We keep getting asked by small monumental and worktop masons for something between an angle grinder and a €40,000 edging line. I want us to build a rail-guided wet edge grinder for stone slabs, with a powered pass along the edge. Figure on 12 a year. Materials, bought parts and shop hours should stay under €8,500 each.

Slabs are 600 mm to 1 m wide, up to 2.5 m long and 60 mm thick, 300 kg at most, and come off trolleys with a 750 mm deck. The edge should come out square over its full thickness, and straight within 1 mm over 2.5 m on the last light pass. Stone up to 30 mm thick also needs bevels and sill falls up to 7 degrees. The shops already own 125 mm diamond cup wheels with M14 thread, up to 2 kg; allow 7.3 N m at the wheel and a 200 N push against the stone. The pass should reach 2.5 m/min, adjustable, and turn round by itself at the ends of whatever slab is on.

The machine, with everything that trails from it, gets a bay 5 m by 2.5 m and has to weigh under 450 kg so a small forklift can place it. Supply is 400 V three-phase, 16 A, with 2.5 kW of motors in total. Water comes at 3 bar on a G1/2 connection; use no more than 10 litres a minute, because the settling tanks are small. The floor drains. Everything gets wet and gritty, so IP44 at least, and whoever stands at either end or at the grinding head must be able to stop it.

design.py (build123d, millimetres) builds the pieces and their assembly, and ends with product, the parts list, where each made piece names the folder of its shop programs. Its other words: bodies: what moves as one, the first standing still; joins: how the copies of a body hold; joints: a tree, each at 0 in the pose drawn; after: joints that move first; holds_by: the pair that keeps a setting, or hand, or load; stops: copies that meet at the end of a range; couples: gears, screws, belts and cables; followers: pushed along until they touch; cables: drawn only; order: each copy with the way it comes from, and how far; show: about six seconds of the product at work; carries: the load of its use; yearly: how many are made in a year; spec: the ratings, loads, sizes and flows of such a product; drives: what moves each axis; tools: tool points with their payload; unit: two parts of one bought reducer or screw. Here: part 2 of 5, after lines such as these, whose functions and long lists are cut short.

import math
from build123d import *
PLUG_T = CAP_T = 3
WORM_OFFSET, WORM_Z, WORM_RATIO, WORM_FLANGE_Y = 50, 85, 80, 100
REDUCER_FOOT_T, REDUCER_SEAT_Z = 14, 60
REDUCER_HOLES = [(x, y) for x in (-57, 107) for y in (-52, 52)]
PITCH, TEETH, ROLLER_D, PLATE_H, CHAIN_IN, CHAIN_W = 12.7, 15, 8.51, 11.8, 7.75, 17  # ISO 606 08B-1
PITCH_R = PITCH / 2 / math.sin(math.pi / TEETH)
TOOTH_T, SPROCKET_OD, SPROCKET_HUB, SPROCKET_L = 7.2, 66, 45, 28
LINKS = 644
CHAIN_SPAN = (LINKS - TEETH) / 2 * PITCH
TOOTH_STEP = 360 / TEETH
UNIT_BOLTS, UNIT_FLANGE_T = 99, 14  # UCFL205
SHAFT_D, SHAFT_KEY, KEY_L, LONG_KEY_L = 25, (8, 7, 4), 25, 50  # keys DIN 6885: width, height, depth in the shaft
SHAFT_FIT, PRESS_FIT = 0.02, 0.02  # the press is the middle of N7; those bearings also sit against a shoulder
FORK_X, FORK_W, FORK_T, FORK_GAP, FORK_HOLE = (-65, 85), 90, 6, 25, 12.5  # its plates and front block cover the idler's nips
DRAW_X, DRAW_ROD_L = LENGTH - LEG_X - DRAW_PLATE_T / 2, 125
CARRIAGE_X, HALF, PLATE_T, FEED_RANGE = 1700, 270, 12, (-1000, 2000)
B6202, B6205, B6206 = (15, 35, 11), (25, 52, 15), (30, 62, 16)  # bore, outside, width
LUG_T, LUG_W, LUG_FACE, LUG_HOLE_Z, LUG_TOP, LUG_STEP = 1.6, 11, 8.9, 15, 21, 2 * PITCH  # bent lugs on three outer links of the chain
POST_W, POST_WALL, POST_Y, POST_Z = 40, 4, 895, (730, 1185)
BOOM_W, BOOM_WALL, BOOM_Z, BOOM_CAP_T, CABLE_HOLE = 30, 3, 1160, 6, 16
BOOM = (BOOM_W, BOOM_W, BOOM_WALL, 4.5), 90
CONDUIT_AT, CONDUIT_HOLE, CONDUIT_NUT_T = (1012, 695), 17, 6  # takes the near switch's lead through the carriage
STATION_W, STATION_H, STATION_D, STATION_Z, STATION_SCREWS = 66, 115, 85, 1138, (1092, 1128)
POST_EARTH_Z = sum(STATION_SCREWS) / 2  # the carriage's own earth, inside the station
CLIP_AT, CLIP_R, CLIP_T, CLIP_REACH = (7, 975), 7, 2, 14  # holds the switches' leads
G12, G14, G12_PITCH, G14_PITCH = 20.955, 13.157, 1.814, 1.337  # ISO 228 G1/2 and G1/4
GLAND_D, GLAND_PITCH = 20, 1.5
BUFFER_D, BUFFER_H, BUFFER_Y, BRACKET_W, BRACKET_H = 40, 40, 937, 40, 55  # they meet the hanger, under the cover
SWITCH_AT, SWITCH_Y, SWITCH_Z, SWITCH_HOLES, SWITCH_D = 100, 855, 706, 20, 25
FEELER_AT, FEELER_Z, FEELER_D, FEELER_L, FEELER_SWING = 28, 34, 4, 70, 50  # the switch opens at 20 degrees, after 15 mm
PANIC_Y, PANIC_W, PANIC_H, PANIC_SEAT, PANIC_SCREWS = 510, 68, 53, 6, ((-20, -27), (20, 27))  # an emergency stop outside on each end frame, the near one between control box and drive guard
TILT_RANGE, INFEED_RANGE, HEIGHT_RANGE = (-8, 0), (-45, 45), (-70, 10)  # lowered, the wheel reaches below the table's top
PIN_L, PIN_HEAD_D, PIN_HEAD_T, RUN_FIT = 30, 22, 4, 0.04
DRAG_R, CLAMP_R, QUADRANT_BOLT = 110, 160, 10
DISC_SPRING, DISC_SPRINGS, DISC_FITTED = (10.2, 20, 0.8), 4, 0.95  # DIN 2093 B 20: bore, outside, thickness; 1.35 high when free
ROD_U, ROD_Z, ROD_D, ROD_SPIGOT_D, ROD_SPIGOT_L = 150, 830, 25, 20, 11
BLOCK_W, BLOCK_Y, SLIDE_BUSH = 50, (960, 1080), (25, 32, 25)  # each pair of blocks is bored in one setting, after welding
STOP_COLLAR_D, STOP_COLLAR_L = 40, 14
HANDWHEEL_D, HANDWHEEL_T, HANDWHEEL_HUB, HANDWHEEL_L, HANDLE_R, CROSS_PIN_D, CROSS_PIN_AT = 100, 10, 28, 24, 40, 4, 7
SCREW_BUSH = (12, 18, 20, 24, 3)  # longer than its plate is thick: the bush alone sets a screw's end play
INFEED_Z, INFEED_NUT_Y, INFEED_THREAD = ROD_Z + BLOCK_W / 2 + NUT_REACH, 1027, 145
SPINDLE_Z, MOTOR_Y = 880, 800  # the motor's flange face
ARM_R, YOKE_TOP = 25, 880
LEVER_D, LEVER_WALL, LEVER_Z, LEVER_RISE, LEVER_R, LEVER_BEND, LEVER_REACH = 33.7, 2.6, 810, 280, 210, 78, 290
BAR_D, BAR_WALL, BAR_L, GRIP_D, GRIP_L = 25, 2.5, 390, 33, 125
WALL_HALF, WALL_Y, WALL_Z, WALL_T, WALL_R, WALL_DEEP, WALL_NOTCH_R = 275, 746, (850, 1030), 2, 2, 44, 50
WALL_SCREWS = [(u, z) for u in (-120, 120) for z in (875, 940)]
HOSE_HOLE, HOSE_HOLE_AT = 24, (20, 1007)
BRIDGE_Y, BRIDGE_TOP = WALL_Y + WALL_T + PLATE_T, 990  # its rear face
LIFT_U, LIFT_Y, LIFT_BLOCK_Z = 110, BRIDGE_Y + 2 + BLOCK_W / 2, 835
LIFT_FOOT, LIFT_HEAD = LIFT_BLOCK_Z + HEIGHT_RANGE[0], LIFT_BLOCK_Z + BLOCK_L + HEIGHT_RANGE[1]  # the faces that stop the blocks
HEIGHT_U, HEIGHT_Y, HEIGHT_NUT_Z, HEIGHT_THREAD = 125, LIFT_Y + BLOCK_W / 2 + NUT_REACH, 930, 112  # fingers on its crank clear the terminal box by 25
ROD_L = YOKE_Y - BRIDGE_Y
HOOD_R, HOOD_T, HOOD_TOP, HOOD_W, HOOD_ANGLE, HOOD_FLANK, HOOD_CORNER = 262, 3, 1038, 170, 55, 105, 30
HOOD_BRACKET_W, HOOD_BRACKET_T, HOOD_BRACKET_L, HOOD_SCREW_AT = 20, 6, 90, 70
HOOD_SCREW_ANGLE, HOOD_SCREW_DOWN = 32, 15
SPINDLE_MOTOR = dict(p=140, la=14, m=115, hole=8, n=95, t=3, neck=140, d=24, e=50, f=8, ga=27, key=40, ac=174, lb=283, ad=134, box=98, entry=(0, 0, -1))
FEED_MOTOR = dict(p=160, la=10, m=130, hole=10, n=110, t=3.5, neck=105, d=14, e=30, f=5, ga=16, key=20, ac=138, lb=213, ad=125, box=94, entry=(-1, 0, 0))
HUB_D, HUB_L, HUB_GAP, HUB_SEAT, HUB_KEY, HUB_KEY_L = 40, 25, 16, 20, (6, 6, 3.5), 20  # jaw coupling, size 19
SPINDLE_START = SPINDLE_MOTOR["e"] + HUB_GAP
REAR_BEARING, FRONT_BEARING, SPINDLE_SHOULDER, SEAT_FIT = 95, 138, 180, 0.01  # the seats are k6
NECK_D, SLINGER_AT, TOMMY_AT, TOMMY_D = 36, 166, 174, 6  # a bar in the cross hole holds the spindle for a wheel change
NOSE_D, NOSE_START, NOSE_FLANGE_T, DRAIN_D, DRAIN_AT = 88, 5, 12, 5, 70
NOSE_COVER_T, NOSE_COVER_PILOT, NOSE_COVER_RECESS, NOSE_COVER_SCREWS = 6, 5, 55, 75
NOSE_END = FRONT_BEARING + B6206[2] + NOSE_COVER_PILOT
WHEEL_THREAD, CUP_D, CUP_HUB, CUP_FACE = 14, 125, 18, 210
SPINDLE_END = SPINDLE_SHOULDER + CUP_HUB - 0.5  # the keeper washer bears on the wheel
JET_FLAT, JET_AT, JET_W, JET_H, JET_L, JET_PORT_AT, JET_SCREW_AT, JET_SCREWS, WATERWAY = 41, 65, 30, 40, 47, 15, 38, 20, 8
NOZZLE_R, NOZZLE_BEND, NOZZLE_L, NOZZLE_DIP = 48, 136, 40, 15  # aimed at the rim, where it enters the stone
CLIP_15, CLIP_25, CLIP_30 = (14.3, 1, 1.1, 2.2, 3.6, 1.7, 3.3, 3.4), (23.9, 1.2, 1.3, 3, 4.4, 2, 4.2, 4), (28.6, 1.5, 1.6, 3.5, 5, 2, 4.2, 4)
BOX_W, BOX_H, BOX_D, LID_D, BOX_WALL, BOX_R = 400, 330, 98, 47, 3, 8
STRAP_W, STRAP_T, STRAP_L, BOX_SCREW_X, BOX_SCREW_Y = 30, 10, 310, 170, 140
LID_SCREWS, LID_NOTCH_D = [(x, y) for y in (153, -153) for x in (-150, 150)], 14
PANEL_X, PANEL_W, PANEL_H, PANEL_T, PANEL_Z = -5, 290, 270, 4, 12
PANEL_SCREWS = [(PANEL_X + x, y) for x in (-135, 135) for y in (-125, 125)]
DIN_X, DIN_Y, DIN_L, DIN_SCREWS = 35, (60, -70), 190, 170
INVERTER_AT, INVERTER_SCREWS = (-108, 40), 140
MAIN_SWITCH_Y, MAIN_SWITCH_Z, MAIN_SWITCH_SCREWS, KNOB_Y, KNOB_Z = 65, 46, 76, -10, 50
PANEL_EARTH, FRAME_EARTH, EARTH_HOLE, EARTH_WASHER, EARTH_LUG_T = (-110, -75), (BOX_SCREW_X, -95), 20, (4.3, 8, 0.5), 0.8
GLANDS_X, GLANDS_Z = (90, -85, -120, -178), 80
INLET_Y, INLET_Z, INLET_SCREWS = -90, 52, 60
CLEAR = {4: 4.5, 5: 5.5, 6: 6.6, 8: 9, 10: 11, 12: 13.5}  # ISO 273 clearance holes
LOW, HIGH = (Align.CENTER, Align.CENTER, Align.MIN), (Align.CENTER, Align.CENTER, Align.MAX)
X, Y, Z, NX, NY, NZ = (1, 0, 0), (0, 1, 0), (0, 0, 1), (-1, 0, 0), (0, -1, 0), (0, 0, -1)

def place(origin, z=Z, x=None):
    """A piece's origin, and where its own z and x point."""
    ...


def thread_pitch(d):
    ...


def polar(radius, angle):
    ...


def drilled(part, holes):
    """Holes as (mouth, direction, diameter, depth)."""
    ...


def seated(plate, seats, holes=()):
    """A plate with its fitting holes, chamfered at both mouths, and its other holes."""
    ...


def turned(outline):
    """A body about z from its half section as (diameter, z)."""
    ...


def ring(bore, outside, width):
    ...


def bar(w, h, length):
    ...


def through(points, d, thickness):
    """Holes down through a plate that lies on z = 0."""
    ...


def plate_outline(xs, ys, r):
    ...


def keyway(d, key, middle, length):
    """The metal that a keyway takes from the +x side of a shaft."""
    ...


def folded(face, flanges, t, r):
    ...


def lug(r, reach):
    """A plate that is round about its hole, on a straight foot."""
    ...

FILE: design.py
# ================================================================ head
ROD_TAPS = [((0, 0, -ROD_SPIGOT_L), Z, 10, 22), ((0, 0, ROD_L + ROD_SPIGOT_L), NZ, 10, 22)]
ROD_END = [(ROD_SPIGOT_D - 1, -ROD_SPIGOT_L), (ROD_SPIGOT_D - SHAFT_FIT, 0.5 - ROD_SPIGOT_L), (ROD_SPIGOT_D - SHAFT_FIT, 0), (ROD_D - 1, 0), (ROD_D - RUN_FIT, 0.5)]


def make_slide_rod():
    return drilled(turned([(0, -ROD_SPIGOT_L), *ROD_END, *[(d, ROD_L - z) for d, z in ROD_END[::-1]], (0, ROD_L + ROD_SPIGOT_L)]), ROD_TAPS)


STOP_COLLAR_TAPS = [((STOP_COLLAR_D / 2, 0, STOP_COLLAR_L / 2), NX, 6, (STOP_COLLAR_D - ROD_D) / 2 + 0.5)]


def make_stop_collar():
    return drilled(ring(ROD_D, STOP_COLLAR_D, STOP_COLLAR_L), STOP_COLLAR_TAPS)


ROD_SEATS = through([(-ROD_U, ROD_Z), (ROD_U, ROD_Z)], ROD_SPIGOT_D, PLATE_T)
BRIDGE_TAPS = through(WALL_SCREWS, 6, PLATE_T)
LIFT_HALF = LIFT_U + ARM_R


def nose_notch():
    """Room for the nose over its whole height range, open below."""
    with BuildSketch() as notch:
        with Locations((0, SPINDLE_Z + HEIGHT_RANGE[1] - 2 * WALL_NOTCH_R)):
            SlotCenterToCenter(4 * WALL_NOTCH_R, 2 * WALL_NOTCH_R, rotation=90)
    return notch.sketch


def make_bridge_plate():
    with BuildPart() as plate:
        with BuildSketch():
            add(plate_outline((-LIFT_HALF, LIFT_HALF), (LIFT_FOOT - PLATE_T, BRIDGE_TOP), 3))
            with Locations((0, ROD_Z)):
                SlotCenterToCenter(2 * ROD_U, 2 * ARM_R)
            add(nose_notch(), mode=Mode.SUBTRACT)
        extrude(amount=PLATE_T)
    return seated(plate.part, ROD_SEATS, BRIDGE_TAPS)


HEAD_BAR_REAMS = through([(-LIFT_U, LIFT_Y), (LIFT_U, LIFT_Y)], ROD_D, PLATE_T) + through([(HEIGHT_U, HEIGHT_Y)], SCREW_BUSH[1], PLATE_T)
HEAD_BAR_TAPS = [((s * LIFT_HALF, LIFT_Y, PLATE_T / 2), (-s, 0, 0), 6, ARM_R - ROD_D / 2 + 0.5) for s in (-1, 1)]


def make_head_bar():
    with BuildPart() as plate:
        with BuildSketch():
            add(plate_outline((-LIFT_HALF, LIFT_HALF), (BRIDGE_Y, LIFT_Y + ARM_R), 2))
            SlotCenterPoint(((LIFT_U + HEIGHT_U) / 2, (LIFT_Y + ARM_R + HEIGHT_Y) / 2), (HEIGHT_U, HEIGHT_Y), 2 * ARM_R)  # carries the height screw
        extrude(amount=PLATE_T)
    return seated(plate.part, HEAD_BAR_REAMS, HEAD_BAR_TAPS)


ROD_LUG_REAMS = through([(0, 0)], ROD_SPIGOT_D, PLATE_T)


def make_rod_lug():
    return seated(lug(ARM_R - 3, LIFT_Y - BRIDGE_Y), ROD_LUG_REAMS)


LIFT_ROD_L = LIFT_HEAD + PLATE_T - LIFT_FOOT
LIFT_ROD_OUTLINE = [(0, -ROD_SPIGOT_L), *ROD_END, (ROD_D - RUN_FIT, LIFT_ROD_L - 0.5), (ROD_D - 1, LIFT_ROD_L), (0, LIFT_ROD_L)]


def make_lift_rod():
    return turned(LIFT_ROD_OUTLINE)


MOTOR_BOLTS = [polar(SPINDLE_MOTOR["m"] / 2, 45 + 90 * k) for k in range(4)]
MOTOR_PLATE_W, MOTOR_PLATE_H = 2 * LIFT_U - BLOCK_W, SPINDLE_MOTOR["p"]
MOTOR_PLATE_HOLES = through(MOTOR_BOLTS, CLEAR[8], PLATE_T)
MOTOR_REGISTER = through([(0, 0)], SPINDLE_MOTOR["n"], PLATE_T)  # IEC 60072 FT115 spigot


def make_motor_plate():
    return seated(bar(MOTOR_PLATE_W, MOTOR_PLATE_H, PLATE_T), MOTOR_REGISTER, MOTOR_PLATE_HOLES)


YOKE_REAMS = through([(ROD_U, INFEED_Z)], SCREW_BUSH[1], PLATE_T)


def make_yoke():
    with BuildPart() as yoke:
        with BuildSketch():
            with Locations((0, ROD_Z)):
                SlotCenterToCenter(2 * ROD_U, 2 * ARM_R)
            add(plate_outline((-30, 30), (ROD_Z, YOKE_TOP), 8))  # carries the lever
            with Locations((ROD_U, (INFEED_Z + ROD_Z) / 2)):  # carries the infeed screw
                SlotCenterToCenter(INFEED_Z - ROD_Z, 2 * ARM_R, rotation=90)
        extrude(amount=PLATE_T)
    return seated(yoke.part, ROD_SEATS + YOKE_REAMS)


def lever_point(reach):
    """A point on the lever's upper straight, as (forward, up) from its foot."""
    a = math.radians(LEVER_BEND)
    return LEVER_R * (1 - math.cos(a)) + reach * math.sin(a), LEVER_RISE + LEVER_R * math.sin(a) + reach * math.cos(a)


BAR_AT = lever_point(LEVER_REACH)
LEVER_COPE = [((*BAR_AT, LEVER_D / 2), NZ, BAR_D, LEVER_D)]


def make_lever():
    with BuildPart() as lever:
        with BuildLine() as path:
            Line((0, 0), (0, LEVER_RISE))
            RadiusArc((0, LEVER_RISE), lever_point(0), LEVER_R)
            Line(lever_point(0), lever_point(LEVER_REACH))
        with BuildSketch(Plane.XZ):
            Circle(LEVER_D / 2)
            Circle(LEVER_D / 2 - LEVER_WALL, mode=Mode.SUBTRACT)
        sweep(path=path.line)
    return drilled(lever.part, LEVER_COPE)


def make_handlebar():
    return ring(BAR_D - 2 * BAR_WALL, BAR_D, BAR_L)


def clip_groove(d, clip, start):
    return [(d, start), (clip[0], start), (clip[0], start + clip[2]), (d, start + clip[2])]


THREAD_RELIEF, HUB_END, REAR_END, FRONT_END = 3, SPINDLE_START + HUB_L, REAR_BEARING + B6205[2], FRONT_BEARING + B6206[2]
REAR_SEAT_D, FRONT_SEAT_D, WAIST_D, HUB_KEY_AT = B6205[0] + SEAT_FIT, B6206[0] + SEAT_FIT, B6206[0] - 0.1, SPINDLE_START + HUB_L / 2
SPINDLE_REAR = [
    (HUB_SEAT - 1, SPINDLE_START), (HUB_SEAT - SHAFT_FIT, SPINDLE_START + 0.5), (HUB_SEAT - SHAFT_FIT, HUB_END), (B6205[0] - 1, HUB_END), (REAR_SEAT_D, HUB_END + 0.5),
    *clip_groove(REAR_SEAT_D, CLIP_25, REAR_BEARING - CLIP_25[2]), (REAR_SEAT_D, REAR_END), (WAIST_D - 0.6, REAR_END), (WAIST_D, REAR_END + 0.3),
    *clip_groove(WAIST_D, CLIP_30, FRONT_BEARING - CLIP_30[2]), (FRONT_SEAT_D, FRONT_BEARING), (FRONT_SEAT_D, FRONT_END), (NECK_D, FRONT_END)]
SPINDLE_FRONT = [
    (NECK_D, SPINDLE_SHOULDER - 1), (NECK_D - 2, SPINDLE_SHOULDER), (WHEEL_THREAD - 2.8, SPINDLE_SHOULDER), (WHEEL_THREAD - 2.8, SPINDLE_SHOULDER + THREAD_RELIEF),
    (WHEEL_THREAD, SPINDLE_SHOULDER + THREAD_RELIEF), (WHEEL_THREAD, SPINDLE_END - 1.4), (WHEEL_THREAD - 2.8, SPINDLE_END)]
SPINDLE_HOLES = [((NECK_D / 2, 0, TOMMY_AT), NX, TOMMY_D, NECK_D)]
SPINDLE_TAPS = [((0, 0, SPINDLE_END), NZ, 6, 12)]  # the keeper screw's finer pitch jams a wheel that tries to unscrew


def make_spindle():
    with BuildPart() as spindle:
        add(turned([(0, SPINDLE_START), *SPINDLE_REAR, *SPINDLE_FRONT, (0, SPINDLE_END)]))
        add(keyway(HUB_SEAT, HUB_KEY, HUB_KEY_AT, HUB_KEY_L), mode=Mode.SUBTRACT)
    return drilled(spindle.part, SPINDLE_HOLES + SPINDLE_TAPS)


COVER_BOLTS = [polar(NOSE_COVER_SCREWS / 2, 45 + 90 * k) for k in range(4)]
NOSE_HOLES = [*[((u, z, PLATE_T + NOSE_FLANGE_T), NZ, CLEAR[8], NOSE_FLANGE_T) for u, z in MOTOR_BOLTS], ((0, -NOSE_D / 2, DRAIN_AT), Y, DRAIN_D, (NOSE_D - B6205[1]) / 2 + 1)]
NOSE_TAPS = [*[((u, z, NOSE_END), NZ, 5, 13) for u, z in COVER_BOLTS], *[((-JET_FLAT, s * JET_SCREWS / 2, JET_AT + JET_SCREW_AT), X, 5, 12) for s in (-1, 1)]]
NOSE_OUTLINE = [(SPINDLE_MOTOR["n"] - 1, NOSE_START), (SPINDLE_MOTOR["n"] - SHAFT_FIT, NOSE_START + 0.5), (SPINDLE_MOTOR["n"] - SHAFT_FIT, PLATE_T), (SPINDLE_MOTOR["p"], PLATE_T),
                (SPINDLE_MOTOR["p"], PLATE_T + NOSE_FLANGE_T), (NOSE_D, PLATE_T + NOSE_FLANGE_T), (NOSE_D, NOSE_END)]
# Both seats are H7 and bored in one chucking; the front bearing is shut in by the cover, the rear one floats.
NOSE_BORE = [(B6206[1] + 2, NOSE_END), (B6206[1], NOSE_END - 1), (B6206[1], FRONT_BEARING), (B6205[1] + 4, FRONT_BEARING), (B6205[1], FRONT_BEARING - 4), (B6205[1], NOSE_START)]
JET_FLAT_Z = JET_AT - 3, JET_AT + JET_L + 3


def make_nose_housing():
    with BuildPart() as nose:
        add(turned(NOSE_OUTLINE + NOSE_BORE))
        with Locations((-JET_FLAT, 0, JET_FLAT_Z[0])):  # seat of the nozzle block
            Box(NOSE_D, NOSE_D, JET_FLAT_Z[1] - JET_FLAT_Z[0], align=(Align.MAX, Align.CENTER, Align.MIN), mode=Mode.SUBTRACT)
    return drilled(nose.part, NOSE_HOLES + NOSE_TAPS)


NOSE_COVER_END = NOSE_END + NOSE_COVER_T
NOSE_COVER_HOLES = [((u, z, NOSE_COVER_END), NZ, CLEAR[5], NOSE_COVER_T) for u, z in COVER_BOLTS]
NOSE_COVER_OUTLINE = [(B6206[1] - 1, FRONT_END), (B6206[1] - 2 * RUN_FIT, FRONT_END + 0.5), (B6206[1] - 2 * RUN_FIT, NOSE_END), (NOSE_D, NOSE_END), (NOSE_D, NOSE_COVER_END - 1), (NOSE_D - 2, NOSE_COVER_END)]
NOSE_COVER_BORE = [(NOSE_COVER_RECESS, FRONT_END), (NOSE_COVER_RECESS, FRONT_END + 2), (NECK_D + 1, FRONT_END + 2), (NECK_D + 1, NOSE_COVER_END)]


def make_nose_cover():
    return drilled(turned(NOSE_COVER_OUTLINE + NOSE_COVER_BORE[::-1]), NOSE_COVER_HOLES)


JET_TAPS = [((0, JET_H / 2, JET_PORT_AT), NY, G14, 10), ((-JET_W / 2, 0, JET_PORT_AT), X, G14, 10)]
JET_HOLES = [((0, JET_H / 2, JET_PORT_AT), NY, WATERWAY, JET_H / 2 + 7), ((-JET_W / 2, 0, JET_PORT_AT), X, WATERWAY, JET_W / 2 - 1),
             *[((-JET_W / 2, s * JET_SCREWS / 2, JET_SCREW_AT), X, CLEAR[5], JET_W) for s in (-1, 1)]]


def make_nozzle_block():
    return drilled(bar(JET_W, JET_H, JET_L), JET_TAPS + JET_HOLES)


def wall_blank():
    """The splash wall's face, and its three flanges."""
    bend = WALL_T + WALL_R
    u, z0, z1, deep = WALL_HALF - bend, WALL_Z[0], WALL_Z[1] - bend, WALL_DEEP - bend
    with BuildSketch() as face:
        Polygon((-u, z0), (u, z0), (u, z1), (-u, z1), align=None)
        add(nose_notch(), mode=Mode.SUBTRACT)
        with Locations(*WALL_SCREWS):
            Circle(CLEAR[6] / 2, mode=Mode.SUBTRACT)
        with Locations(HOSE_HOLE_AT):
            Circle(HOSE_HOLE / 2, mode=Mode.SUBTRACT)
    edges = [((-u, z1, 0), (u, z1, 0), Y, 2 * u), ((-u, z0, 0), (-u, z1, 0), NX, z1 - z0), ((u, z0, 0), (u, z1, 0), X, z1 - z0)]
    return face.sketch, [(a, b, way, 90, [(0, 0), (run, 0), (run, deep), (0, deep)]) for a, b, way, run in edges]


def make_splash_wall():
    return folded(*wall_blank(), WALL_T, WALL_R)


HOOD_BRACKET_TAPS = [((0, HOOD_BRACKET_T / 2, HOOD_SCREW_AT), NY, 6, HOOD_BRACKET_T)]


def make_hood_bracket():
    return drilled(bar(HOOD_BRACKET_W, HOOD_BRACKET_T, HOOD_BRACKET_L), HOOD_BRACKET_TAPS)


def hood_seat(lean, down):
    """A frame on the hood's inside, z outward: lean degrees from the crown, then down the flank."""
    return Rot(0, 0, -lean) * place((math.copysign(down, lean), HOOD_R, 0), Y)


HOOD_SEATS = [hood_seat(s * lean, down) for s in (-1, 1) for lean, down in ((HOOD_SCREW_ANGLE, 0), (HOOD_ANGLE, HOOD_SCREW_DOWN))]


def make_hood():
    with BuildPart() as flank:
        with BuildSketch(Plane.XZ.offset(-HOOD_R)) as outline:
            Rectangle(HOOD_FLANK, HOOD_W, align=Align.MIN)
            fillet(outline.vertices().group_by(Axis.X)[-1].sort_by(Axis.Y)[-1], HOOD_CORNER)
        extrude(amount=-HOOD_T)
    with BuildPart() as hood:
        with BuildSketch(Plane.YZ):
            with Locations((HOOD_R, 0)):
                Rectangle(HOOD_T, HOOD_W, align=Align.MIN)
        revolve(axis=-Axis.Z, revolution_arc=HOOD_ANGLE)
        add(flank.part.rotate(Axis.Z, -HOOD_ANGLE))
        mirror(about=Plane.YZ)
        with Locations(*[Pos(0, 0, HOOD_SCREW_AT) * seat for seat in HOOD_SEATS]):
            Cylinder(CLEAR[6] / 2, 4 * HOOD_T, mode=Mode.SUBTRACT)
    return hood.part


DIN_BOLTS = [(DIN_X + s * DIN_SCREWS / 2, y) for y in DIN_Y for s in (-1, 1)]
INVERTER_BOLTS = [(INVERTER_AT[0], INVERTER_AT[1] + s * INVERTER_SCREWS / 2) for s in (-1, 1)]
PANEL_TAPS = through([*DIN_BOLTS, *INVERTER_BOLTS, PANEL_EARTH], 4, PANEL_T)


def make_mounting_panel():
    with BuildPart() as panel:
        with BuildSketch():
            with Locations((PANEL_X, 0)):
                RectangleRounded(PANEL_W, PANEL_H, 4)
            with Locations(*PANEL_SCREWS):
                Circle(CLEAR[4] / 2, mode=Mode.SUBTRACT)
        extrude(amount=PANEL_T)
    return drilled(panel.part, PANEL_TAPS)


# ================================================================ bought parts
CAP_HEAD = {4: (7, 3), 5: (8.5, 4), 6: (10, 5), 8: (13, 6), 10: (16, 8)}  # ISO 4762: head, key
BUTTON_HEAD = {4: (7.6, 2.2, 2.5), 6: (10.5, 3.3, 4), 8: (14, 4.4, 5)}  # ISO 7380: head, height, key
HEXAGON = {4: (7, 2.8, 3.2), 8: (13, 5.3, 6.8), 10: (16, 6.4, 8.4), 12: (18, 7.5, 10.8)}  # ISO 4017, 4032: flats, head, nut
WASHER_6, WASHER_8, WASHER_10, WASHER_12, WASHER_ROD = (6.4, 18, 1.6), (8.4, 16, 1.6), (10.5, 20, 2), (13, 24, 2.5), (10.5, 28, 4)
SEALING_WASHER = 6.4, 16, 2
STRETCH = 0.97  # a rubber bore before it is pushed on


def hexagon(flats, height, z=0):
    with BuildPart() as prism:
        with BuildSketch(Plane.XY.offset(z)):
            RegularPolygon(flats / 2, 6, major_radius=False)
        extrude(amount=height)
    return prism.part


def shank(d, length):
    return [(0, -length), (0.8 * d, -length), (d, 0.1 * d - length), (d, 0)]


def socket_screw(outline, key, deep):
    with BuildPart() as screw:
        add(turned(outline))
        add(hexagon(key, deep, outline[-1][1] - deep), mode=Mode.SUBTRACT)
    return screw.part


def make_cap_screw(d, length):
    head, key = CAP_HEAD[d]
    return socket_screw([*shank(d, length), (head, 0), (head, 0.9 * d), (head - 0.2 * d, d), (0, d)], key, 0.55 * d)


def make_button_screw(d, length):
    head, high, key = BUTTON_HEAD[d]
    return socket_screw([*shank(d, length), (head, 0), (head, 0.15 * high), (0.8 * head, 0.65 * high), (0.5 * head, high), (0, high)], key, 0.6 * high)


def make_set_screw(d, length):
    return socket_screw([*shank(d, length), (0, 0)], d / 2, 0.6 * d)


def make_hex_bolt(d, length):
    with BuildPart() as bolt:
        add(turned([*shank(d, length), (0, 0)]))
        add(hexagon(*HEXAGON[d][:2]))
    return bolt.part


def make_nut(d, locking=False):
    flats, _, high = HEXAGON[d]
    with BuildPart() as nut:
        add(hexagon(flats, high))
        if locking:
            add(turned([(0, high), (0.94 * flats, high), (0.8 * flats, high + 0.3 * d), (0, high + 0.3 * d)]))
        Cylinder(d / 2, 4 * d, mode=Mode.SUBTRACT)
    return nut.part


def make_washer(size):
    return ring(*size)


def make_draw_rod():
    return turned([*shank(12, DRAW_ROD_L), (0, 0)])


def make_spring_pin():
    with BuildPart() as pin:
        Cylinder(CROSS_PIN_D / 2, 24)
        Cylinder(CROSS_PIN_D / 2 - 0.8, 24, mode=Mode.SUBTRACT)
        Box(CROSS_PIN_D, 0.5, 24, align=(Align.MIN, Align.CENTER, Align.CENTER), mode=Mode.SUBTRACT)
    return pin.part


def make_key(size, length):
    with BuildPart() as key:
        with BuildSketch():
            SlotOverall(length, size[0])
        extrude(amount=size[1])
    return key.part


def make_disc_spring():
    bore, outside, t = DISC_SPRING
    return turned([(outside, 0), (outside, t), (bore, DISC_FITTED), (bore, DISC_FITTED - t)])


CLAMP_STUD, CLAMP_SEAT, CLAMP_HUB, CLAMP_HUB_H, CLAMP_L, CLAMP_H = 40, 8, 22, 31, 78, 47


def make_clamping_lever():
    with BuildPart() as lever:
        for x, z, w, h in ((0, 22, 14, 11), (0.3 * CLAMP_L, 27, 12, 9), (0.65 * CLAMP_L, 38, 14, 10), (CLAMP_L, CLAMP_H - 4.5, 15, 9)):
            with BuildSketch(Plane((x, 0, z), x_dir=Y, z_dir=X)):
                Ellipse(w / 2, h / 2)
        loft()
        add(turned([*shank(QUADRANT_BOLT, CLAMP_STUD), (16, 0), (16, CLAMP_SEAT), (CLAMP_HUB, CLAMP_SEAT), (CLAMP_HUB - 2, CLAMP_HUB_H - 2), (CLAMP_HUB - 6, CLAMP_HUB_H), (0, CLAMP_HUB_H)]))
    return lever.part


THUMB_L = 12


def make_thumb_screw():
    with BuildPart() as screw:
        add(turned([*shank(6, THUMB_L), (12, 0), (12, 10), (24, 10), (24, 15), (0, 15)]))
        with Locations((0, 0, 12.5)):
            with PolarLocations(12, 24):  # knurl
                Box(0.8, 0.8, 5, rotation=(0, 0, 45), mode=Mode.SUBTRACT)
    return screw.part


def make_shaft_circlip(size):
    groove, t, _, width, lug_h, hole, gap, lug_w = size
    inner, across = groove / 2, (gap + lug_w) / 2
    with BuildPart() as clip:
        with BuildSketch() as flat:
            with Locations((0, 0.2 * width)):  # off centre: the ring thins toward its lugs
                Circle(inner + 0.8 * width)
            with Locations((-across, -0.6 * inner), (across, -0.6 * inner)):
                Rectangle(lug_w, inner + lug_h, align=(Align.CENTER, Align.MAX))
            Circle(inner + lug_h, mode=Mode.INTERSECT)
            Circle(inner, mode=Mode.SUBTRACT)
            Rectangle(gap, inner + 2 * lug_h, align=(Align.CENTER, Align.MAX), mode=Mode.SUBTRACT)
            fillet(flat.vertices(), 0.15 * width)
            down = math.sqrt((inner + lug_h - hole) ** 2 - across**2)
            with Locations((-across, -down), (across, -down)):
                Circle(hole / 2, mode=Mode.SUBTRACT)
        extrude(amount=t)
    return clip.part


def make_inner_ring(size):
    bore, outside, width = size
    land = bore + 0.32 * (outside - bore)
    return turned([(bore, 0.4), (bore + 0.8, 0), (land, 0), (land, width), (bore + 0.8, width), (bore, width - 0.4)])


def make_outer_ring(size):
    bore, outside, width = size
    lip, race = bore + 0.32 * (outside - bore) + 0.1, bore + 0.72 * (outside - bore)
    return turned([(lip, 0.4), (race, 0.4), (race, 0), (outside - 0.8, 0), (outside, 0.4), (outside, width - 0.4), (outside - 0.8, width), (race, width), (race, width - 0.4), (lip, width - 0.4)])


def make_flanged_bush(size):
    bore, outside, length, flange, t = size
    return turned([(bore, t - length), (outside - 1, t - length), (outside, t - length + 0.5), (outside, 0), (flange, 0), (flange, t), (bore, t)])


def make_slide_bush():
    return ring(*SLIDE_BUSH)


def make_slinger():
    return ring(STRETCH * NECK_D, 60, 2)


def coupling_sectors(count, start):
    with BuildSketch() as sectors:
        with PolarLocations(0, count, start):
            Polygon((0, 0), polar(HUB_D, -15), polar(HUB_D, 15), align=None)
        Circle(HUB_D / 2, mode=Mode.INTERSECT)
    return sectors.sketch


def hub_taps(bore):
    return [((-HUB_D / 2, 0, -HUB_L / 2), X, 5, (HUB_D - bore) / 2 + 0.5)]


def make_coupling_hub(bore, key):
    """The jaws stand on z = 0; the keyway is on +x."""
    width, high, deep = key
    with BuildPart() as hub:
        with BuildSketch():
            add(coupling_sectors(3, 30))
            Circle(13, mode=Mode.SUBTRACT)
        extrude(amount=HUB_GAP - 2)
        Cylinder(HUB_D / 2, HUB_L, align=HIGH)
        Cylinder(bore / 2, HUB_L, align=HIGH, mode=Mode.SUBTRACT)
        Box(bore / 2 + high - deep + 0.3, width, HUB_L, align=(Align.MIN, Align.CENTER, Align.MAX), mode=Mode.SUBTRACT)
    return drilled(hub.part, hub_taps(bore))


def make_coupling_spider():
    with BuildPart() as spider:
        with BuildSketch():
            add(coupling_sectors(6, 0))
            Circle(12.5)
            Circle(9, mode=Mode.SUBTRACT)
        extrude(amount=HUB_GAP)
    return spider.part


NOZZLE_FOOT, NOZZLE_BORE, NOZZLE_BEADS = 6, 6, 8
NOZZLE_AXIS = Axis((NOZZLE_R, 0, NOZZLE_FOOT), Y)


def along_nozzle(angle_deg):
    return Pos(NOZZLE_AXIS.position) * Rot(0, angle_deg, 0) * Pos(-NOZZLE_R, 0, 0)


def make_nozzle():
    with BuildPart() as nozzle:
        with BuildSketch(Plane.XY.offset(NOZZLE_FOOT)):
            Circle(5)
        revolve(axis=NOZZLE_AXIS, revolution_arc=NOZZLE_BEND)
        add(turned([(0, -8), (G14 - 1.6, -8), (G14, -7.2), (G14, 0), (0, 0)]))
        add(hexagon(17, NOZZLE_FOOT))
        with Locations(*[along_nozzle((k + 0.5) * NOZZLE_BEND / NOZZLE_BEADS) for k in range(NOZZLE_BEADS)]):  # ball joints
            Cone(6.5, 8, 9)
        with Locations(along_nozzle(NOZZLE_BEND)):
            Cone(7.5, 4, NOZZLE_L, align=LOW)
            Cylinder(NOZZLE_BORE / 2, NOZZLE_L, align=LOW, mode=Mode.SUBTRACT)
        with BuildSketch(Plane.XY.offset(NOZZLE_FOOT)):
            Circle(NOZZLE_BORE / 2)
        revolve(axis=NOZZLE_AXIS, revolution_arc=NOZZLE_BEND, mode=Mode.SUBTRACT)
    return drilled(nozzle.part, [((0, 0, NOZZLE_FOOT), NZ, NOZZLE_BORE, NOZZLE_FOOT + 8)])


def make_tube_plug(section):
    w, h, wall, r = section
    with BuildPart() as plug:
        with BuildSketch():
            RectangleRounded(w, h, r)
        extrude(amount=PLUG_T)
        with BuildSketch():
            RectangleRounded(w - 2 * wall, h - 2 * wall, r - wall)
            RectangleRounded(w - 2 * wall - 5, h - 2 * wall - 5, 1, mode=Mode.SUBTRACT)
        extrude(amount=-16)
    return plug.part


def make_lever_plug():
    rib = (LEVER_D - 2 * LEVER_WALL) / STRETCH
    return turned([(0, 0), (rib - 5, 0), (rib - 5, -12), (rib - 2, -12), (rib, -10), (rib, 0), (LEVER_D, 0), (LEVER_D, PLUG_T - 1), (LEVER_D - 2, PLUG_T), (0, PLUG_T)])


def make_grommet():
    hole, bore, lip = HOSE_HOLE, HOSE_HOLE - 8, HOSE_HOLE + 6
    return turned([(bore, 2.5), (lip - 2, 2.5), (lip, 0), (hole, 0), (hole, -WALL_T), (lip, -WALL_T), (lip - 2, -WALL_T - 2.5), (bore, -WALL_T - 2.5)])


SLEEVE_L, CONDUIT_L, CONDUIT_THREAD = POST_W + BOOM[1] - 5, 2 * (HALF + CONDUIT_NUT_T), 16


def make_conduit(length):
    return ring(CABLE_HOLE - 3, CABLE_HOLE, length)


def make_conduit_nut():
    return drilled(hexagon(22, CONDUIT_NUT_T), through([(0, 0)], CABLE_HOLE, CONDUIT_NUT_T))


def make_cable_clip():
    with BuildPart() as clip:
        with BuildSketch(Plane.XZ):
            with Locations((-CLIP_REACH, CLIP_R)):
                Circle(CLIP_R)
            with Locations((-CLIP_REACH, 0)):
                Rectangle(CLIP_REACH + 6, CLIP_T, align=Align.MIN)
            with Locations((-CLIP_REACH, CLIP_R)):
                Circle(CLIP_R - CLIP_T + 0.1, mode=Mode.SUBTRACT)
        extrude(amount=6, both=True)
    return drilled(clip.part, through([(0, 0)], CLEAR[4], CLIP_T))


def motor_gland(m):
    """The mouth of the terminal box's gland, z inward."""
    middle = Vector(0, m["ad"] - 26, -0.19 * m["ac"] - m["la"] - 0.62 * m["box"])
    return place(middle + Vector(m["entry"]) * (m["box"] / 2 + 20), [-v for v in m["entry"]])


def make_motor_housing(m):
    front, back = -0.19 * m["ac"] - m["la"], 0.4 * m["ac"] - m["lb"]
    box_z = front - 0.62 * m["box"]
    with BuildPart() as housing:
        with BuildSketch(Plane.XY.offset(front)):
            Circle(0.44 * m["ac"])
            with PolarLocations(0.45 * m["ac"], 28):  # cooling fins
                Rectangle(0.1 * m["ac"], 0.02 * m["ac"])
        extrude(amount=back - front)
        with Locations((0, 0, front)):
            Cylinder(0.48 * m["ac"], 0.12 * m["ac"], align=HIGH)
            Cylinder(m["neck"] / 2, -front, align=LOW)
        Cylinder(m["p"] / 2, m["la"], align=HIGH)
        Cylinder(m["n"] / 2, m["t"], align=LOW)
        with PolarLocations(m["m"] / 2, 4, 45):
            Cylinder(m["hole"] / 2, m["la"], align=HIGH, mode=Mode.SUBTRACT)
        with Locations((0, m["ad"] - 1, box_z)):  # terminal box, lid and gland
            Box(m["box"], m["ad"] - 0.4 * m["ac"], m["box"], align=(Align.CENTER, Align.MAX, Align.CENTER))
        with BuildSketch(Plane.XZ.offset(-m["ad"])):
            with Locations((0, box_z)):
                RectangleRounded(m["box"] + 4, m["box"] + 4, 5)
        extrude(amount=10)
        with Locations(motor_gland(m)):
            Cylinder(11, 20, align=LOW)
        Cylinder(m["d"] / 2 + 0.1, 3 * m["lb"], mode=Mode.SUBTRACT)
    return housing.part


def make_motor_cowl(m):
    with BuildPart() as cowl:
        with Locations((0, 0, -m["lb"])):
            Cylinder(m["ac"] / 2, 0.4 * m["ac"], align=LOW)
        fillet(cowl.edges().group_by(Axis.Z)[0], 0.05 * m["ac"])
        with Locations((0, 0, 3 - m["lb"])):
            Cylinder(0.47 * m["ac"], m["ac"], align=LOW, mode=Mode.SUBTRACT)
        with BuildSketch(Plane.XY.offset(-m["lb"])):  # air grille
            for k in (0.36, 0.3, 0.24, 0.18, 0.12):
                Circle(m["ac"] * (k + 0.018))
                Circle(m["ac"] * (k - 0.018), mode=Mode.SUBTRACT)
            with PolarLocations(0, 3):
                Rectangle(m["ac"], 0.04 * m["ac"], mode=Mode.SUBTRACT)
        extrude(amount=4, mode=Mode.SUBTRACT)
    return cowl.part


def make_motor_shaft(m):
    with BuildPart() as shaft:
        add(turned([(0, 0.1 * m["ac"] - m["lb"]), (m["d"], 0.1 * m["ac"] - m["lb"]), (m["d"], m["e"] - 1), (m["d"] - 2, m["e"]), (0, m["e"])]))
        with BuildSketch(Plane.XZ):
            with Locations((0, m["e"] / 2)):
                SlotOverall(m["key"], m["f"], rotation=90)
        extrude(amount=m["d"] / 2 - m["ga"])
        with Locations((0, 0, 0.2 * m["ac"] - m["lb"])):  # fan
            Cylinder(0.1 * m["ac"], 0.16 * m["ac"])
            with PolarLocations(0.22 * m["ac"], 7):
                Box(0.28 * m["ac"], 3, 0.16 * m["ac"])
    return shaft.part


WORM_D, WORM_L, SLEEVE_OUT_D, REDUCER_TOP = 30, 150, 40, 155
WORM_FACE = place((WORM_OFFSET, WORM_FLANGE_Y, WORM_Z), NY, Z)
FEED_MOTOR_BOLTS = [polar(FEED_MOTOR["m"] / 2, 45 + 90 * k) for k in range(4)]
REDUCER_TAPS = [(tuple((WORM_FACE * Pos(x, y)).position), NY, 8, 12) for x, y in FEED_MOTOR_BOLTS]


def make_reducer_case():
    with BuildPart() as case:
        extrude(plate_outline((-70, 120), (-70, 70), 10), amount=REDUCER_FOOT_T)
        extrude(plate_outline((-44, 80), (-48, 48), 12), amount=REDUCER_TOP - 14)
        fillet(case.edges().group_by(Axis.Z)[-1], 8)
        Cylinder(35, REDUCER_TOP, align=LOW)
        with Locations(WORM_FACE):  # motor flange, worm barrel and its front cover
            add(turned([(0, 0), (FEED_MOTOR["p"], 0), (FEED_MOTOR["p"], 12), (104, 12), (84, 36), (84, 165), (76, 165), (72, 175), (34, 175), (30, 169), (0, 169)]))
            Cylinder(FEED_MOTOR["n"] / 2, FEED_MOTOR["t"] + 0.5, align=LOW, mode=Mode.SUBTRACT)
            Cylinder(WORM_D / 2 + 0.1, WORM_L + 4.1, align=LOW, mode=Mode.SUBTRACT)
            with Locations((0, 0, 175)):
                with PolarLocations(27, 4, 45):  # the cover's bolts
                    add(hexagon(10, 4))
        with Locations((-44, 0, 75)):  # sunk end panel
            Box(5, 60, 85, mode=Mode.SUBTRACT)
        with BuildSketch(Plane.XZ):  # ribs on either side of it
            Polygon((-66, REDUCER_FOOT_T), (-40, REDUCER_FOOT_T), (-40, 125), (-46, 125), align=None)
        rib = extrude(amount=3, both=True, mode=Mode.PRIVATE)
        with GridLocations(0, 68, 1, 2):
            add(rib)
        with Locations((WORM_OFFSET, 10, REDUCER_TOP - 14)):  # oil plug
            add(hexagon(17, 8))
        with Locations((0, 0, 40)):
            Cylinder(SLEEVE_OUT_D / 2 + 0.1, REDUCER_TOP, align=LOW, mode=Mode.SUBTRACT)
        with Locations((0, 0, WORM_Z)):
            Cylinder(WORM_OFFSET - WORM_D / 2 + 1, 24.2, mode=Mode.SUBTRACT)
        with Locations(*REDUCER_HOLES):
            Cylinder(CLEAR[8] / 2, REDUCER_FOOT_T, align=LOW, mode=Mode.SUBTRACT)
    return drilled(case.part, REDUCER_TAPS)


def make_reducer_worm():
    m = FEED_MOTOR
    with BuildPart() as worm:
        add(turned([(m["d"], 4), (WORM_D, 4), (WORM_D, WORM_L + 4), (0, WORM_L + 4), (0, m["e"] + 2), (m["d"], m["e"] + 2)]))
        Box(m["f"], m["ga"] - m["d"] / 2 + 0.3, m["e"] + 2, align=(Align.CENTER, Align.MIN, Align.MIN), mode=Mode.SUBTRACT)
    return worm.part


def make_reducer_wheel():
    rim = 2 * WORM_OFFSET - WORM_D - 1
    with BuildPart() as wheel:
        add(turned([(0, 40.1), (SLEEVE_OUT_D, 40.1), (SLEEVE_OUT_D, WORM_Z - 12), (rim, WORM_Z - 12), (rim, WORM_Z + 12), (SLEEVE_OUT_D, WORM_Z + 12),
                    (SLEEVE_OUT_D, REDUCER_TOP + 16), (SHAFT_D, REDUCER_TOP + 16), (SHAFT_D, REDUCER_SEAT_Z), (0, REDUCER_SEAT_Z)]))
        with BuildSketch(Plane.XY.offset(REDUCER_TOP + 3)):  # the ring nut that sets the slipping clutch between worm wheel and sleeve
            Circle(28)
            Circle(SLEEVE_OUT_D / 2, mode=Mode.SUBTRACT)
            with PolarLocations(28, 4):
                Rectangle(5, 6, mode=Mode.SUBTRACT)
        extrude(amount=10)
        with Locations((0, 0, REDUCER_SEAT_Z)):
            Box(15.8, SHAFT_KEY[0], REDUCER_TOP, align=(Align.MIN, Align.CENTER, Align.MIN), mode=Mode.SUBTRACT)
    return wheel.part

def make_unit_housing():
    with BuildPart() as housing:
        with BuildSketch():
            Circle(34)
            with GridLocations(UNIT_BOLTS, 0, 2, 1):
                Circle(15.5)
            make_hull()
            with GridLocations(UNIT_BOLTS, 0, 2, 1):
                Circle(8, mode=Mode.SUBTRACT)
        extrude(amount=UNIT_FLANGE_T)
        with Locations((0, 0, UNIT_FLANGE_T)):
            Cone(32, 31, 13, align=LOW)
        with Locations(Pos(0, 0, 21) * Rot(0, 0, -50) * Rot(0, 90, 0)):  # grease nipple
            Cylinder(3, 40, align=LOW)
        add(turned([(0, 0), (52, 0), (52, 7.5), (33.8, 7.5), (33.8, 24.5), (48, 24.5), (48, 27), (0, 27)]), mode=Mode.SUBTRACT)
    return housing.part


INSERT_D, GRUB_Z = 33.7, 31
GRUB_SEATS = [Rot(0, 0, turn) * place((SHAFT_D / 2, 0, GRUB_Z), X) for turn in (-100, 20)]
INSERT_TAPS = [((*polar(INSERT_D / 2, turn), GRUB_Z), (*polar(-1, turn), 0), 6, (INSERT_D - SHAFT_D) / 2 + 0.5) for turn in (-100, 20)]


def make_unit_insert():
    return drilled(turned([(SHAFT_D, 1.7), (INSERT_D, 1.7), (INSERT_D, 35.8), (SHAFT_D, 35.8)]), INSERT_TAPS)


def toothed_rim():
    side, root = 0.13 * PITCH, SPROCKET_OD - PITCH
    seat = 0.505 * ROLLER_D
    with BuildPart() as rim:
        add(turned([(0, -TOOTH_T / 2), (root, -TOOTH_T / 2), (SPROCKET_OD, side - TOOTH_T / 2), (SPROCKET_OD, TOOTH_T / 2 - side), (root, TOOTH_T / 2), (0, TOOTH_T / 2)]))
        with BuildSketch():
            with PolarLocations(PITCH_R, TEETH):
                Circle(seat)
                Polygon((-0.4 * seat, -0.9 * seat), (6, -1.9 * seat), (6, 1.9 * seat), (-0.4 * seat, 0.9 * seat), align=None)
        extrude(amount=TOOTH_T, both=True, mode=Mode.SUBTRACT)
    return rim.part


SPROCKET_TAPS = [((0, SPROCKET_HUB / 2, SPROCKET_L / 2), NY, 6, (SPROCKET_HUB - SHAFT_D) / 2 + 0.5)]


def make_sprocket():
    with BuildPart() as sprocket:
        add(toothed_rim())
        Cylinder(SPROCKET_HUB / 2, SPROCKET_L - TOOTH_T / 2, align=LOW)
        Cylinder(SHAFT_D / 2, 3 * SPROCKET_L, mode=Mode.SUBTRACT)
        Box(15.8, SHAFT_KEY[0], 3 * SPROCKET_L, align=(Align.MIN, Align.CENTER, Align.CENTER), mode=Mode.SUBTRACT)
    return drilled(sprocket.part, SPROCKET_TAPS)


def make_idler_rim():
    with BuildPart() as rim:
        add(toothed_rim())
        Cylinder(21, 12)
        Cylinder(11.05, 12, mode=Mode.SUBTRACT)
    return rim.part


def make_idler_sleeve():
    half = FORK_GAP / 2
    return turned([(12.2, -half), (24, -half), (24, -6.1), (22, -6.1), (22, 6.1), (24, 6.1), (24, half), (12.2, half)])


def chain_pins():
    """The pins of a chain round two equal sprockets, the first at the origin, the second on +x."""
    run, pins = (LINKS - TEETH) / 2, []
    for k in range(LINKS // 2):
        x, y = polar(PITCH_R, 90 - max(k - run, 0) * TOOTH_STEP)
        x += min(k, run) * PITCH
        pins += [(x, y), (CHAIN_SPAN - x, -y)]
    return pins


def make_chain():
    with BuildPart() as chain:
        for side in (-1, 1):
            with BuildSketch(Plane.XY.offset(side * CHAIN_IN / 2)):
                with Locations((CHAIN_SPAN / 2, 0)):
                    SlotCenterToCenter(CHAIN_SPAN, 2 * PITCH_R + PLATE_H)
                    SlotCenterToCenter(CHAIN_SPAN, 2 * PITCH_R - PLATE_H, mode=Mode.SUBTRACT)
            extrude(amount=side * (CHAIN_W - CHAIN_IN) / 2)
        with Locations(*chain_pins()):
            Cylinder(ROLLER_D / 2, CHAIN_IN)
    return chain.part


def make_chain_lug():
    with BuildPart() as link:
        with BuildSketch(Plane.XY.offset(CHAIN_W / 2)):
            SlotCenterToCenter(PITCH, PLATE_H)
            Rectangle(LUG_W, LUG_FACE, align=(Align.CENTER, Align.MIN))
        extrude(amount=LUG_T)
        with Locations((0, LUG_FACE - LUG_T / 2, LUG_TOP)):
            Box(LUG_W, LUG_T, LUG_TOP - CHAIN_W / 2, align=HIGH)
    return drilled(link.part, [((0, LUG_FACE, LUG_HOLE_Z), NY, CLEAR[4], LUG_T)])


def make_guard_knob():
    with BuildPart() as knob:
        add(turned([*shank(8, 14), (16, 0), (16, 4), (10, 7), (10, 32), (34, 36), (36, 38), (36, 50), (32, 53), (0, 53)]))
        with Locations((0, 0, 45)):
            with PolarLocations(20, 8):
                Cylinder(4, 24, mode=Mode.SUBTRACT)
    return knob.part


def make_buffer():
    return turned([*shank(8, 10), (BUFFER_D, 0), (BUFFER_D, BUFFER_H - 3), (BUFFER_D - 6, BUFFER_H), (0, BUFFER_H)])


SWITCH_GLAND = -54


def make_limit_switch():
    with BuildPart() as switch:
        extrude(plate_outline((-15, 15), (SWITCH_GLAND + 14, FEELER_AT + 12), 3), amount=SWITCH_D)
        with Locations(place((0, SWITCH_GLAND, SWITCH_D / 2), Y)):
            Cylinder(8, 14, align=LOW)
        with Locations((0, FEELER_AT, SWITCH_D)):
            Cylinder(3.05, 15, align=HIGH, mode=Mode.SUBTRACT)
        with GridLocations(SWITCH_HOLES, 0, 2, 1):
            Cylinder(CLEAR[4] / 2, SWITCH_D, align=LOW, mode=Mode.SUBTRACT)
    return switch.part


def make_limit_feeler():
    with BuildPart() as feeler:
        add(turned([(0, SWITCH_D - 14.9), (6, SWITCH_D - 14.9), (6, SWITCH_D + 1), (14, SWITCH_D + 1), (14, FEELER_Z + 5), (0, FEELER_Z + 5)]))
        with Locations(place((0, 0, FEELER_Z), NY)):
            Cylinder(FEELER_D / 2, FEELER_L, align=LOW)
    return feeler.part


PANIC_GLANDS = [(x, -PANIC_W / 2 - 20, 16) for x in (-15, 15)]


def make_stop_station():
    with BuildPart() as station:
        with BuildSketch():
            RectangleRounded(PANIC_W, PANIC_W, 5)
        extrude(amount=PANIC_H)
        fillet(station.edges().group_by(Axis.Z)[-1], 2)
        with Locations(*[place(at, Y) for at in PANIC_GLANDS]):
            Cylinder(10, 20, align=LOW)
        with Locations((0, 0, PANIC_H)):
            Cylinder(BUTTON_D / 2 + 3.5, 4, align=LOW)
            Cylinder(BUTTON_D / 2 + 0.1, 20, mode=Mode.SUBTRACT)
    return drilled(station.part, [*through(PANIC_SCREWS, CLEAR[4], PANIC_H), *[((x, y, PANIC_H), NZ, 8, PANIC_H - PANIC_SEAT) for x, y in PANIC_SCREWS]])


def make_handle():
    return turned([*shank(6, 9), (12, 0), (12, 4), (18, 14), (22, 28), (18, 36), (0, 38)])


def make_grip():
    return turned([(STRETCH * BAR_D, 0), (GRIP_D + 4, 0), (GRIP_D + 4, 4), (GRIP_D, 7), (GRIP_D, GRIP_L - 3), (GRIP_D - 6, GRIP_L), (0, GRIP_L), (0, GRIP_L - 4), (STRETCH * BAR_D, GRIP_L - 4)])


def make_cup_wheel():
    face = CUP_FACE - SPINDLE_SHOULDER
    with BuildPart() as wheel:
        add(turned([(WHEEL_THREAD, 0), (30, 0), (36, face - 17), (CUP_D - 8, face - 13), (CUP_D, face - 11), (CUP_D, face), (28, face), (22, CUP_HUB), (WHEEL_THREAD, CUP_HUB)]))
        with Locations((0, 0, face)):
            with PolarLocations(CUP_D / 4 + 6, 6, 20):  # water slots between the diamond segments
                Box(CUP_D / 2, 5, 6, align=HIGH, mode=Mode.SUBTRACT)
    return wheel.part


# Hose tails: thread, its length, hexagon, its height, hose, barbs, their length, their number, waterway.
TAIL_G12, TAIL_G14 = (G12, 13, 26, 8, 13, 14.3, 28, 5, 10), (G14, 8, 17, 6, 10, 11.2, 24, 4, 7.5)
PIPE_WASHER, PIPE_GAP = (21, 26, 3), 2.5  # squeezed into the gap


def make_hose_tail(size):
    d, length, flats, high, hose, barb, tail_l, barbs, bore = size
    pitch, neck = thread_pitch(d), 0.2 * tail_l
    step = (tail_l - neck) / barbs
    with BuildPart() as tail:
        add(hexagon(flats, high))
        Cone(0.475 * flats + math.sqrt(3) * high, 0.475 * flats, high, align=LOW, mode=Mode.INTERSECT)
        add(turned([(0, -length), (d - 1.2 * pitch, -length), (d, 0.6 * pitch - length), (d, -pitch), (d - 1.3 * pitch, -pitch), (d - 1.3 * pitch, 0), (0, 0)]))
        with Locations((0, 0, high)):
            Cylinder(hose / 2, neck, align=LOW)
        with Locations(*[(0, 0, high + neck + k * step) for k in range(barbs)]):
            Cone(barb / 2, hose / 2 - 0.1, step, align=LOW)
        Cylinder(bore / 2, 4 * tail_l, mode=Mode.SUBTRACT)
    return tail.part


HOSE_G12, HOSE_G14, HOSE_CLIP_W = 18, 14, 9  # outside diameters


def make_hose_end(size, outside):
    """The length of hose that lies on the barbs; the rest is among the cables."""
    return ring(size[4], outside, size[6])


def make_hose_clip(outside):
    bore = STRETCH * outside
    with BuildPart() as clip:
        add(ring(bore, bore + 1.4, HOSE_CLIP_W))
        with Locations((0, bore / 2 + 0.3, HOSE_CLIP_W / 2)):  # worm housing and screw
            Box(11, 7, HOSE_CLIP_W + 2, align=(Align.CENTER, Align.MIN, Align.CENTER))
        with Locations(place((0, bore / 2 + 4, HOSE_CLIP_W / 2), X)):
            add(hexagon(6, 11))
    return clip.part


VALVE_L, VALVE_MALE, VALVE_DEEP, VALVE_BORE, VALVE_BALL, VALVE_FLATS, VALVE_STEM, VALVE_NECK, VALVE_H = 48, 10.5, 11, 10, 14, 25, 5, 18.6, 30


def make_valve_body():
    end = VALVE_L / 2
    with BuildPart() as body:
        with BuildSketch(Plane.YZ.offset(-end)):
            Circle(G12 / 2)
        extrude(amount=VALVE_MALE)
        chamfer(body.edges().group_by(Axis.X)[0], 0.06 * G12)
        with BuildSketch(Plane.YZ.offset(VALVE_MALE - end)):
            Circle(VALVE_FLATS / 2 - 0.5)
        extrude(amount=VALVE_L - VALVE_MALE - 1)
        for x, length in ((VALVE_MALE - end, 5), (end, -VALVE_DEEP - 2)):
            with BuildSketch(Plane.YZ.offset(x)):
                RegularPolygon(VALVE_FLATS / 2, 6, major_radius=False)
            extrude(amount=length)
        Cylinder(VALVE_STEM, VALVE_NECK, align=LOW)
        Sphere(VALVE_BALL / 2 + 0.15, mode=Mode.SUBTRACT)
    return drilled(body.part, [((end, 0, 0), NX, VALVE_BORE, VALVE_L), ((end, 0, 0), NX, G12, VALVE_DEEP), ((0, 0, 0), Z, VALVE_STEM + 0.2, VALVE_H)])


def make_valve_handle():
    with BuildPart() as handle:
        Sphere(VALVE_BALL / 2)
        Cylinder(VALVE_STEM / 2, VALVE_NECK + 1, align=LOW)
        Cylinder(VALVE_BORE / 2, VALVE_L, rotation=(0, 90, 0), mode=Mode.SUBTRACT)
        with BuildSketch(Plane.XY.offset(VALVE_H)):
            Circle(VALVE_STEM)
            SlotOverall(26, 5.5)
        extrude(amount=VALVE_NECK + 0.3 - VALVE_H)
        fillet(handle.faces().sort_by(Axis.Z)[-1].edges(), 0.8)
    return handle.part


STATION_TAPS = [((0, z - STATION_Z, 0), Z, 5, 13.5) for z in STATION_SCREWS]
BUTTON_D, TERMINAL_Y, TERMINAL_Z = 22, 32, 30
START_AT, STOP_AT, MUSHROOM_AT = (-15, 24), (15, 24), (0, -24)


def make_station():
    with BuildPart() as station:
        with BuildSketch():
            RectangleRounded(STATION_W, STATION_H, 6)
        extrude(amount=STATION_D)
        fillet(station.edges().group_by(Axis.Z)[-1], 3)
        with BuildSketch(Plane.XY.offset(STATION_D - 26)):  # the lid's seam
            Rectangle(STATION_W, STATION_H)
            RectangleRounded(STATION_W - 2, STATION_H - 2, 5, mode=Mode.SUBTRACT)
        extrude(amount=1, mode=Mode.SUBTRACT)
        with Locations((0, 0, 15)):
            Box(STATION_W - 6, STATION_H - 6, STATION_D - 35, align=LOW, mode=Mode.SUBTRACT)
        with Locations((0, 0, TERMINAL_Z)):  # contact blocks and terminals
            Box(STATION_W - 4, 2 * TERMINAL_Y, 26, align=LOW)
        with Locations(*[(x, y, STATION_D) for x, y in (START_AT, STOP_AT, MUSHROOM_AT)]):
            Cylinder(BUTTON_D / 2 + 3.5, 4, align=LOW)
            Cylinder(BUTTON_D / 2 + 0.1, 30, mode=Mode.SUBTRACT)
        with Locations(place((0, -STATION_H / 2, 45), NY)):  # twin gland for the switches' leads
            Cylinder(11, 20, align=LOW)
            Cylinder(5.5, 42, mode=Mode.SUBTRACT)
        with Locations((0, BOOM_Z - STATION_Z, 0)):
            Cylinder(CABLE_HOLE / 2, 15, align=LOW, mode=Mode.SUBTRACT)
        with Locations((0, POST_EARTH_Z - STATION_Z, 0)):  # both holes in the back are sealed to the post with silicone
            Cylinder(EARTH_HOLE / 2, 15, align=LOW, mode=Mode.SUBTRACT)
    return drilled(station.part, STATION_TAPS)


def make_push_button():
    return turned([(0, -10), (BUTTON_D, -10), (BUTTON_D, 7), (BUTTON_D - 2, 8), (0, 8)])


def make_mushroom_button():
    return turned([(0, -10), (BUTTON_D, -10), (BUTTON_D, 10), (30, 10), (30, 16), (22, 21), (0, 22)])


def make_gland():
    with BuildPart() as gland:
        add(turned([(0, -10), (GLAND_D - 1.4, -10), (GLAND_D, -9.3), (GLAND_D, 0), (21, 0), (21, 8), (24, 8), (24, 20), (21, 25), (16, 27), (0, 27)]))
        add(hexagon(24, 6))
        add(hexagon(24.2, 10, 8))
        Cylinder(6.25, 60, mode=Mode.SUBTRACT)
    return gland.part


def make_gland_nut():
    return hexagon(26, 6) - Cylinder(GLAND_D / 2, 20)


FRONT_WALL = BOX_W / 2 - BOX_WALL
MAIN_SWITCH_AT = place((FRONT_WALL, MAIN_SWITCH_Y, MAIN_SWITCH_Z), X, NZ)
KNOB_AT = place((FRONT_WALL, KNOB_Y, KNOB_Z), X, NZ)
INLET_AT = place((-BOX_W / 2, INLET_Y, INLET_Z), NX)
GLANDS_AT = [place((x, -BOX_H / 2, GLANDS_Z), NY) for x in GLANDS_X]
BOX_SCREWS = [(sx * BOX_SCREW_X, sy * BOX_SCREW_Y) for sx in (-1, 1) for sy in (-1, 1)]
BOX_TAPS = [*[((x, y, BOX_D), NZ, 4, 14) for x, y in LID_SCREWS], *[((x, y, PANEL_Z), NZ, 4, 10) for x, y in PANEL_SCREWS]]
NOSE_W, NOSE_H, NOSE_OUT = 70, 56, 26
INLET_BOLTS = [(sx * INLET_SCREWS / 2, sy * INLET_SCREWS / 2) for sx in (-1, 1) for sy in (-1, 1)]


def make_enclosure():
    with BuildPart() as box:
        with BuildSketch():
            RectangleRounded(BOX_W, BOX_H, BOX_R)
        extrude(amount=BOX_D)
        with BuildSketch(Plane.XY.offset(BOX_WALL)):
            RectangleRounded(BOX_W - 2 * BOX_WALL, BOX_H - 2 * BOX_WALL, BOX_R - BOX_WALL)
            with Locations(*[(x, y + math.copysign(5, y)) for x, y in LID_SCREWS]):
                SlotCenterToCenter(10, 12, rotation=90, mode=Mode.SUBTRACT)
        extrude(amount=BOX_D, mode=Mode.SUBTRACT)
        with Locations(*PANEL_SCREWS):
            Cylinder(6, PANEL_Z, align=LOW)
        with Locations(*BOX_SCREWS):
            Cylinder(CLEAR[6] / 2, 2 * BOX_WALL, mode=Mode.SUBTRACT)
        with Locations(FRAME_EARTH):  # the frame's earth screw is reached through the back, which is sealed to the strap with silicone
            Cylinder(EARTH_HOLE / 2, 2 * BOX_WALL, mode=Mode.SUBTRACT)
        with Locations(MAIN_SWITCH_AT):
            Box(NOSE_W + 1, NOSE_H + 1, BOX_WALL, align=LOW, mode=Mode.SUBTRACT)
            with GridLocations(0, MAIN_SWITCH_SCREWS, 1, 2):
                Cylinder(CLEAR[4] / 2, BOX_WALL, align=LOW, mode=Mode.SUBTRACT)
        with Locations(KNOB_AT):
            Cylinder(3.65, BOX_WALL, align=LOW, mode=Mode.SUBTRACT)
        with Locations(*GLANDS_AT):
            Cylinder(GLAND_D / 2 + 0.1, BOX_WALL, align=HIGH, mode=Mode.SUBTRACT)
        with Locations(INLET_AT):
            Cylinder(23.5, BOX_WALL, align=HIGH, mode=Mode.SUBTRACT)
            with Locations(*INLET_BOLTS):
                Cylinder(CLEAR[4] / 2, BOX_WALL, align=HIGH, mode=Mode.SUBTRACT)
    return drilled(box.part, BOX_TAPS)


LID_SEAT = 35


def make_enclosure_lid():
    with BuildPart() as lid:
        with BuildSketch():
            RectangleRounded(BOX_W, BOX_H, BOX_R)
        extrude(amount=LID_D)
        fillet(lid.edges().group_by(Axis.Z)[-1], 4)
        chamfer(lid.edges().group_by(Axis.Z)[0], 1.5)
        with BuildSketch():
            RectangleRounded(BOX_W - 2 * BOX_WALL, BOX_H - 2 * BOX_WALL, BOX_R - BOX_WALL)
            with Locations(*[(x, y + math.copysign(10, y)) for x, y in LID_SCREWS]):
                SlotCenterToCenter(20, LID_NOTCH_D + 22, rotation=90, mode=Mode.SUBTRACT)
        extrude(amount=LID_D - BOX_WALL, mode=Mode.SUBTRACT)
        with BuildSketch(Plane.XY.offset(LID_SEAT)):  # the screws lie in notches of the edge
            with Locations(*[(x, y + math.copysign(10, y)) for x, y in LID_SCREWS]):
                SlotCenterToCenter(20, LID_NOTCH_D + 14, rotation=90)
        extrude(amount=LID_D, mode=Mode.SUBTRACT)
        with Locations(*LID_SCREWS):
            Cylinder(CLEAR[4] / 2, LID_D, align=LOW, mode=Mode.SUBTRACT)
    return lid.part


MAIN_SWITCH_TAPS = [((0, s * MAIN_SWITCH_SCREWS / 2, 0), NZ, 4, 11) for s in (-1, 1)]


def make_main_switch():
    with BuildPart() as switch:
        Box(NOSE_W + 2, 90, 48, align=HIGH)
        Box(NOSE_W + 10, 90, 3, align=HIGH)  # carries its gasket
        Box(NOSE_W, NOSE_H, 12, align=LOW)
        Box(NOSE_W, NOSE_H - 11, NOSE_OUT, align=LOW)
        with Locations((-4, 0, NOSE_OUT)):
            Box(46, 20, 6, align=HIGH, mode=Mode.SUBTRACT)
        with Locations((24, -15, NOSE_OUT)):  # test button
            Box(8, 6, 2, align=LOW)
    return drilled(switch.part, MAIN_SWITCH_TAPS)


def make_main_toggle():
    with BuildPart() as toggle:
        with Locations((-4, 0, NOSE_OUT - 6)):
            Box(46, 20, 5, align=LOW)
            with Locations((0, 5, 0)):
                Box(46, 7, 13, align=LOW)
    return toggle.part


def make_potentiometer():
    return turned([(0, -8.5), (16.5, -8.5), (16.5, 0), (7, 0), (7, 7), (6.1, 7), (6.1, -1.5), (0, -1.5)])


def make_potentiometer_nut():
    return hexagon(10, 2.5) - Cylinder(3.5, 10)


def make_speed_knob():
    with BuildPart() as knob:
        add(turned([(0, -1.4), (6, -1.4), (6, 8), (14, 8), (14, 6), (20, 6), (19, 21), (17, 22), (0, 22)]))
        with Locations((0, 0, 16)):
            with PolarLocations(10.4, 12):
                Cylinder(1.4, 14, mode=Mode.SUBTRACT)
    return knob.part
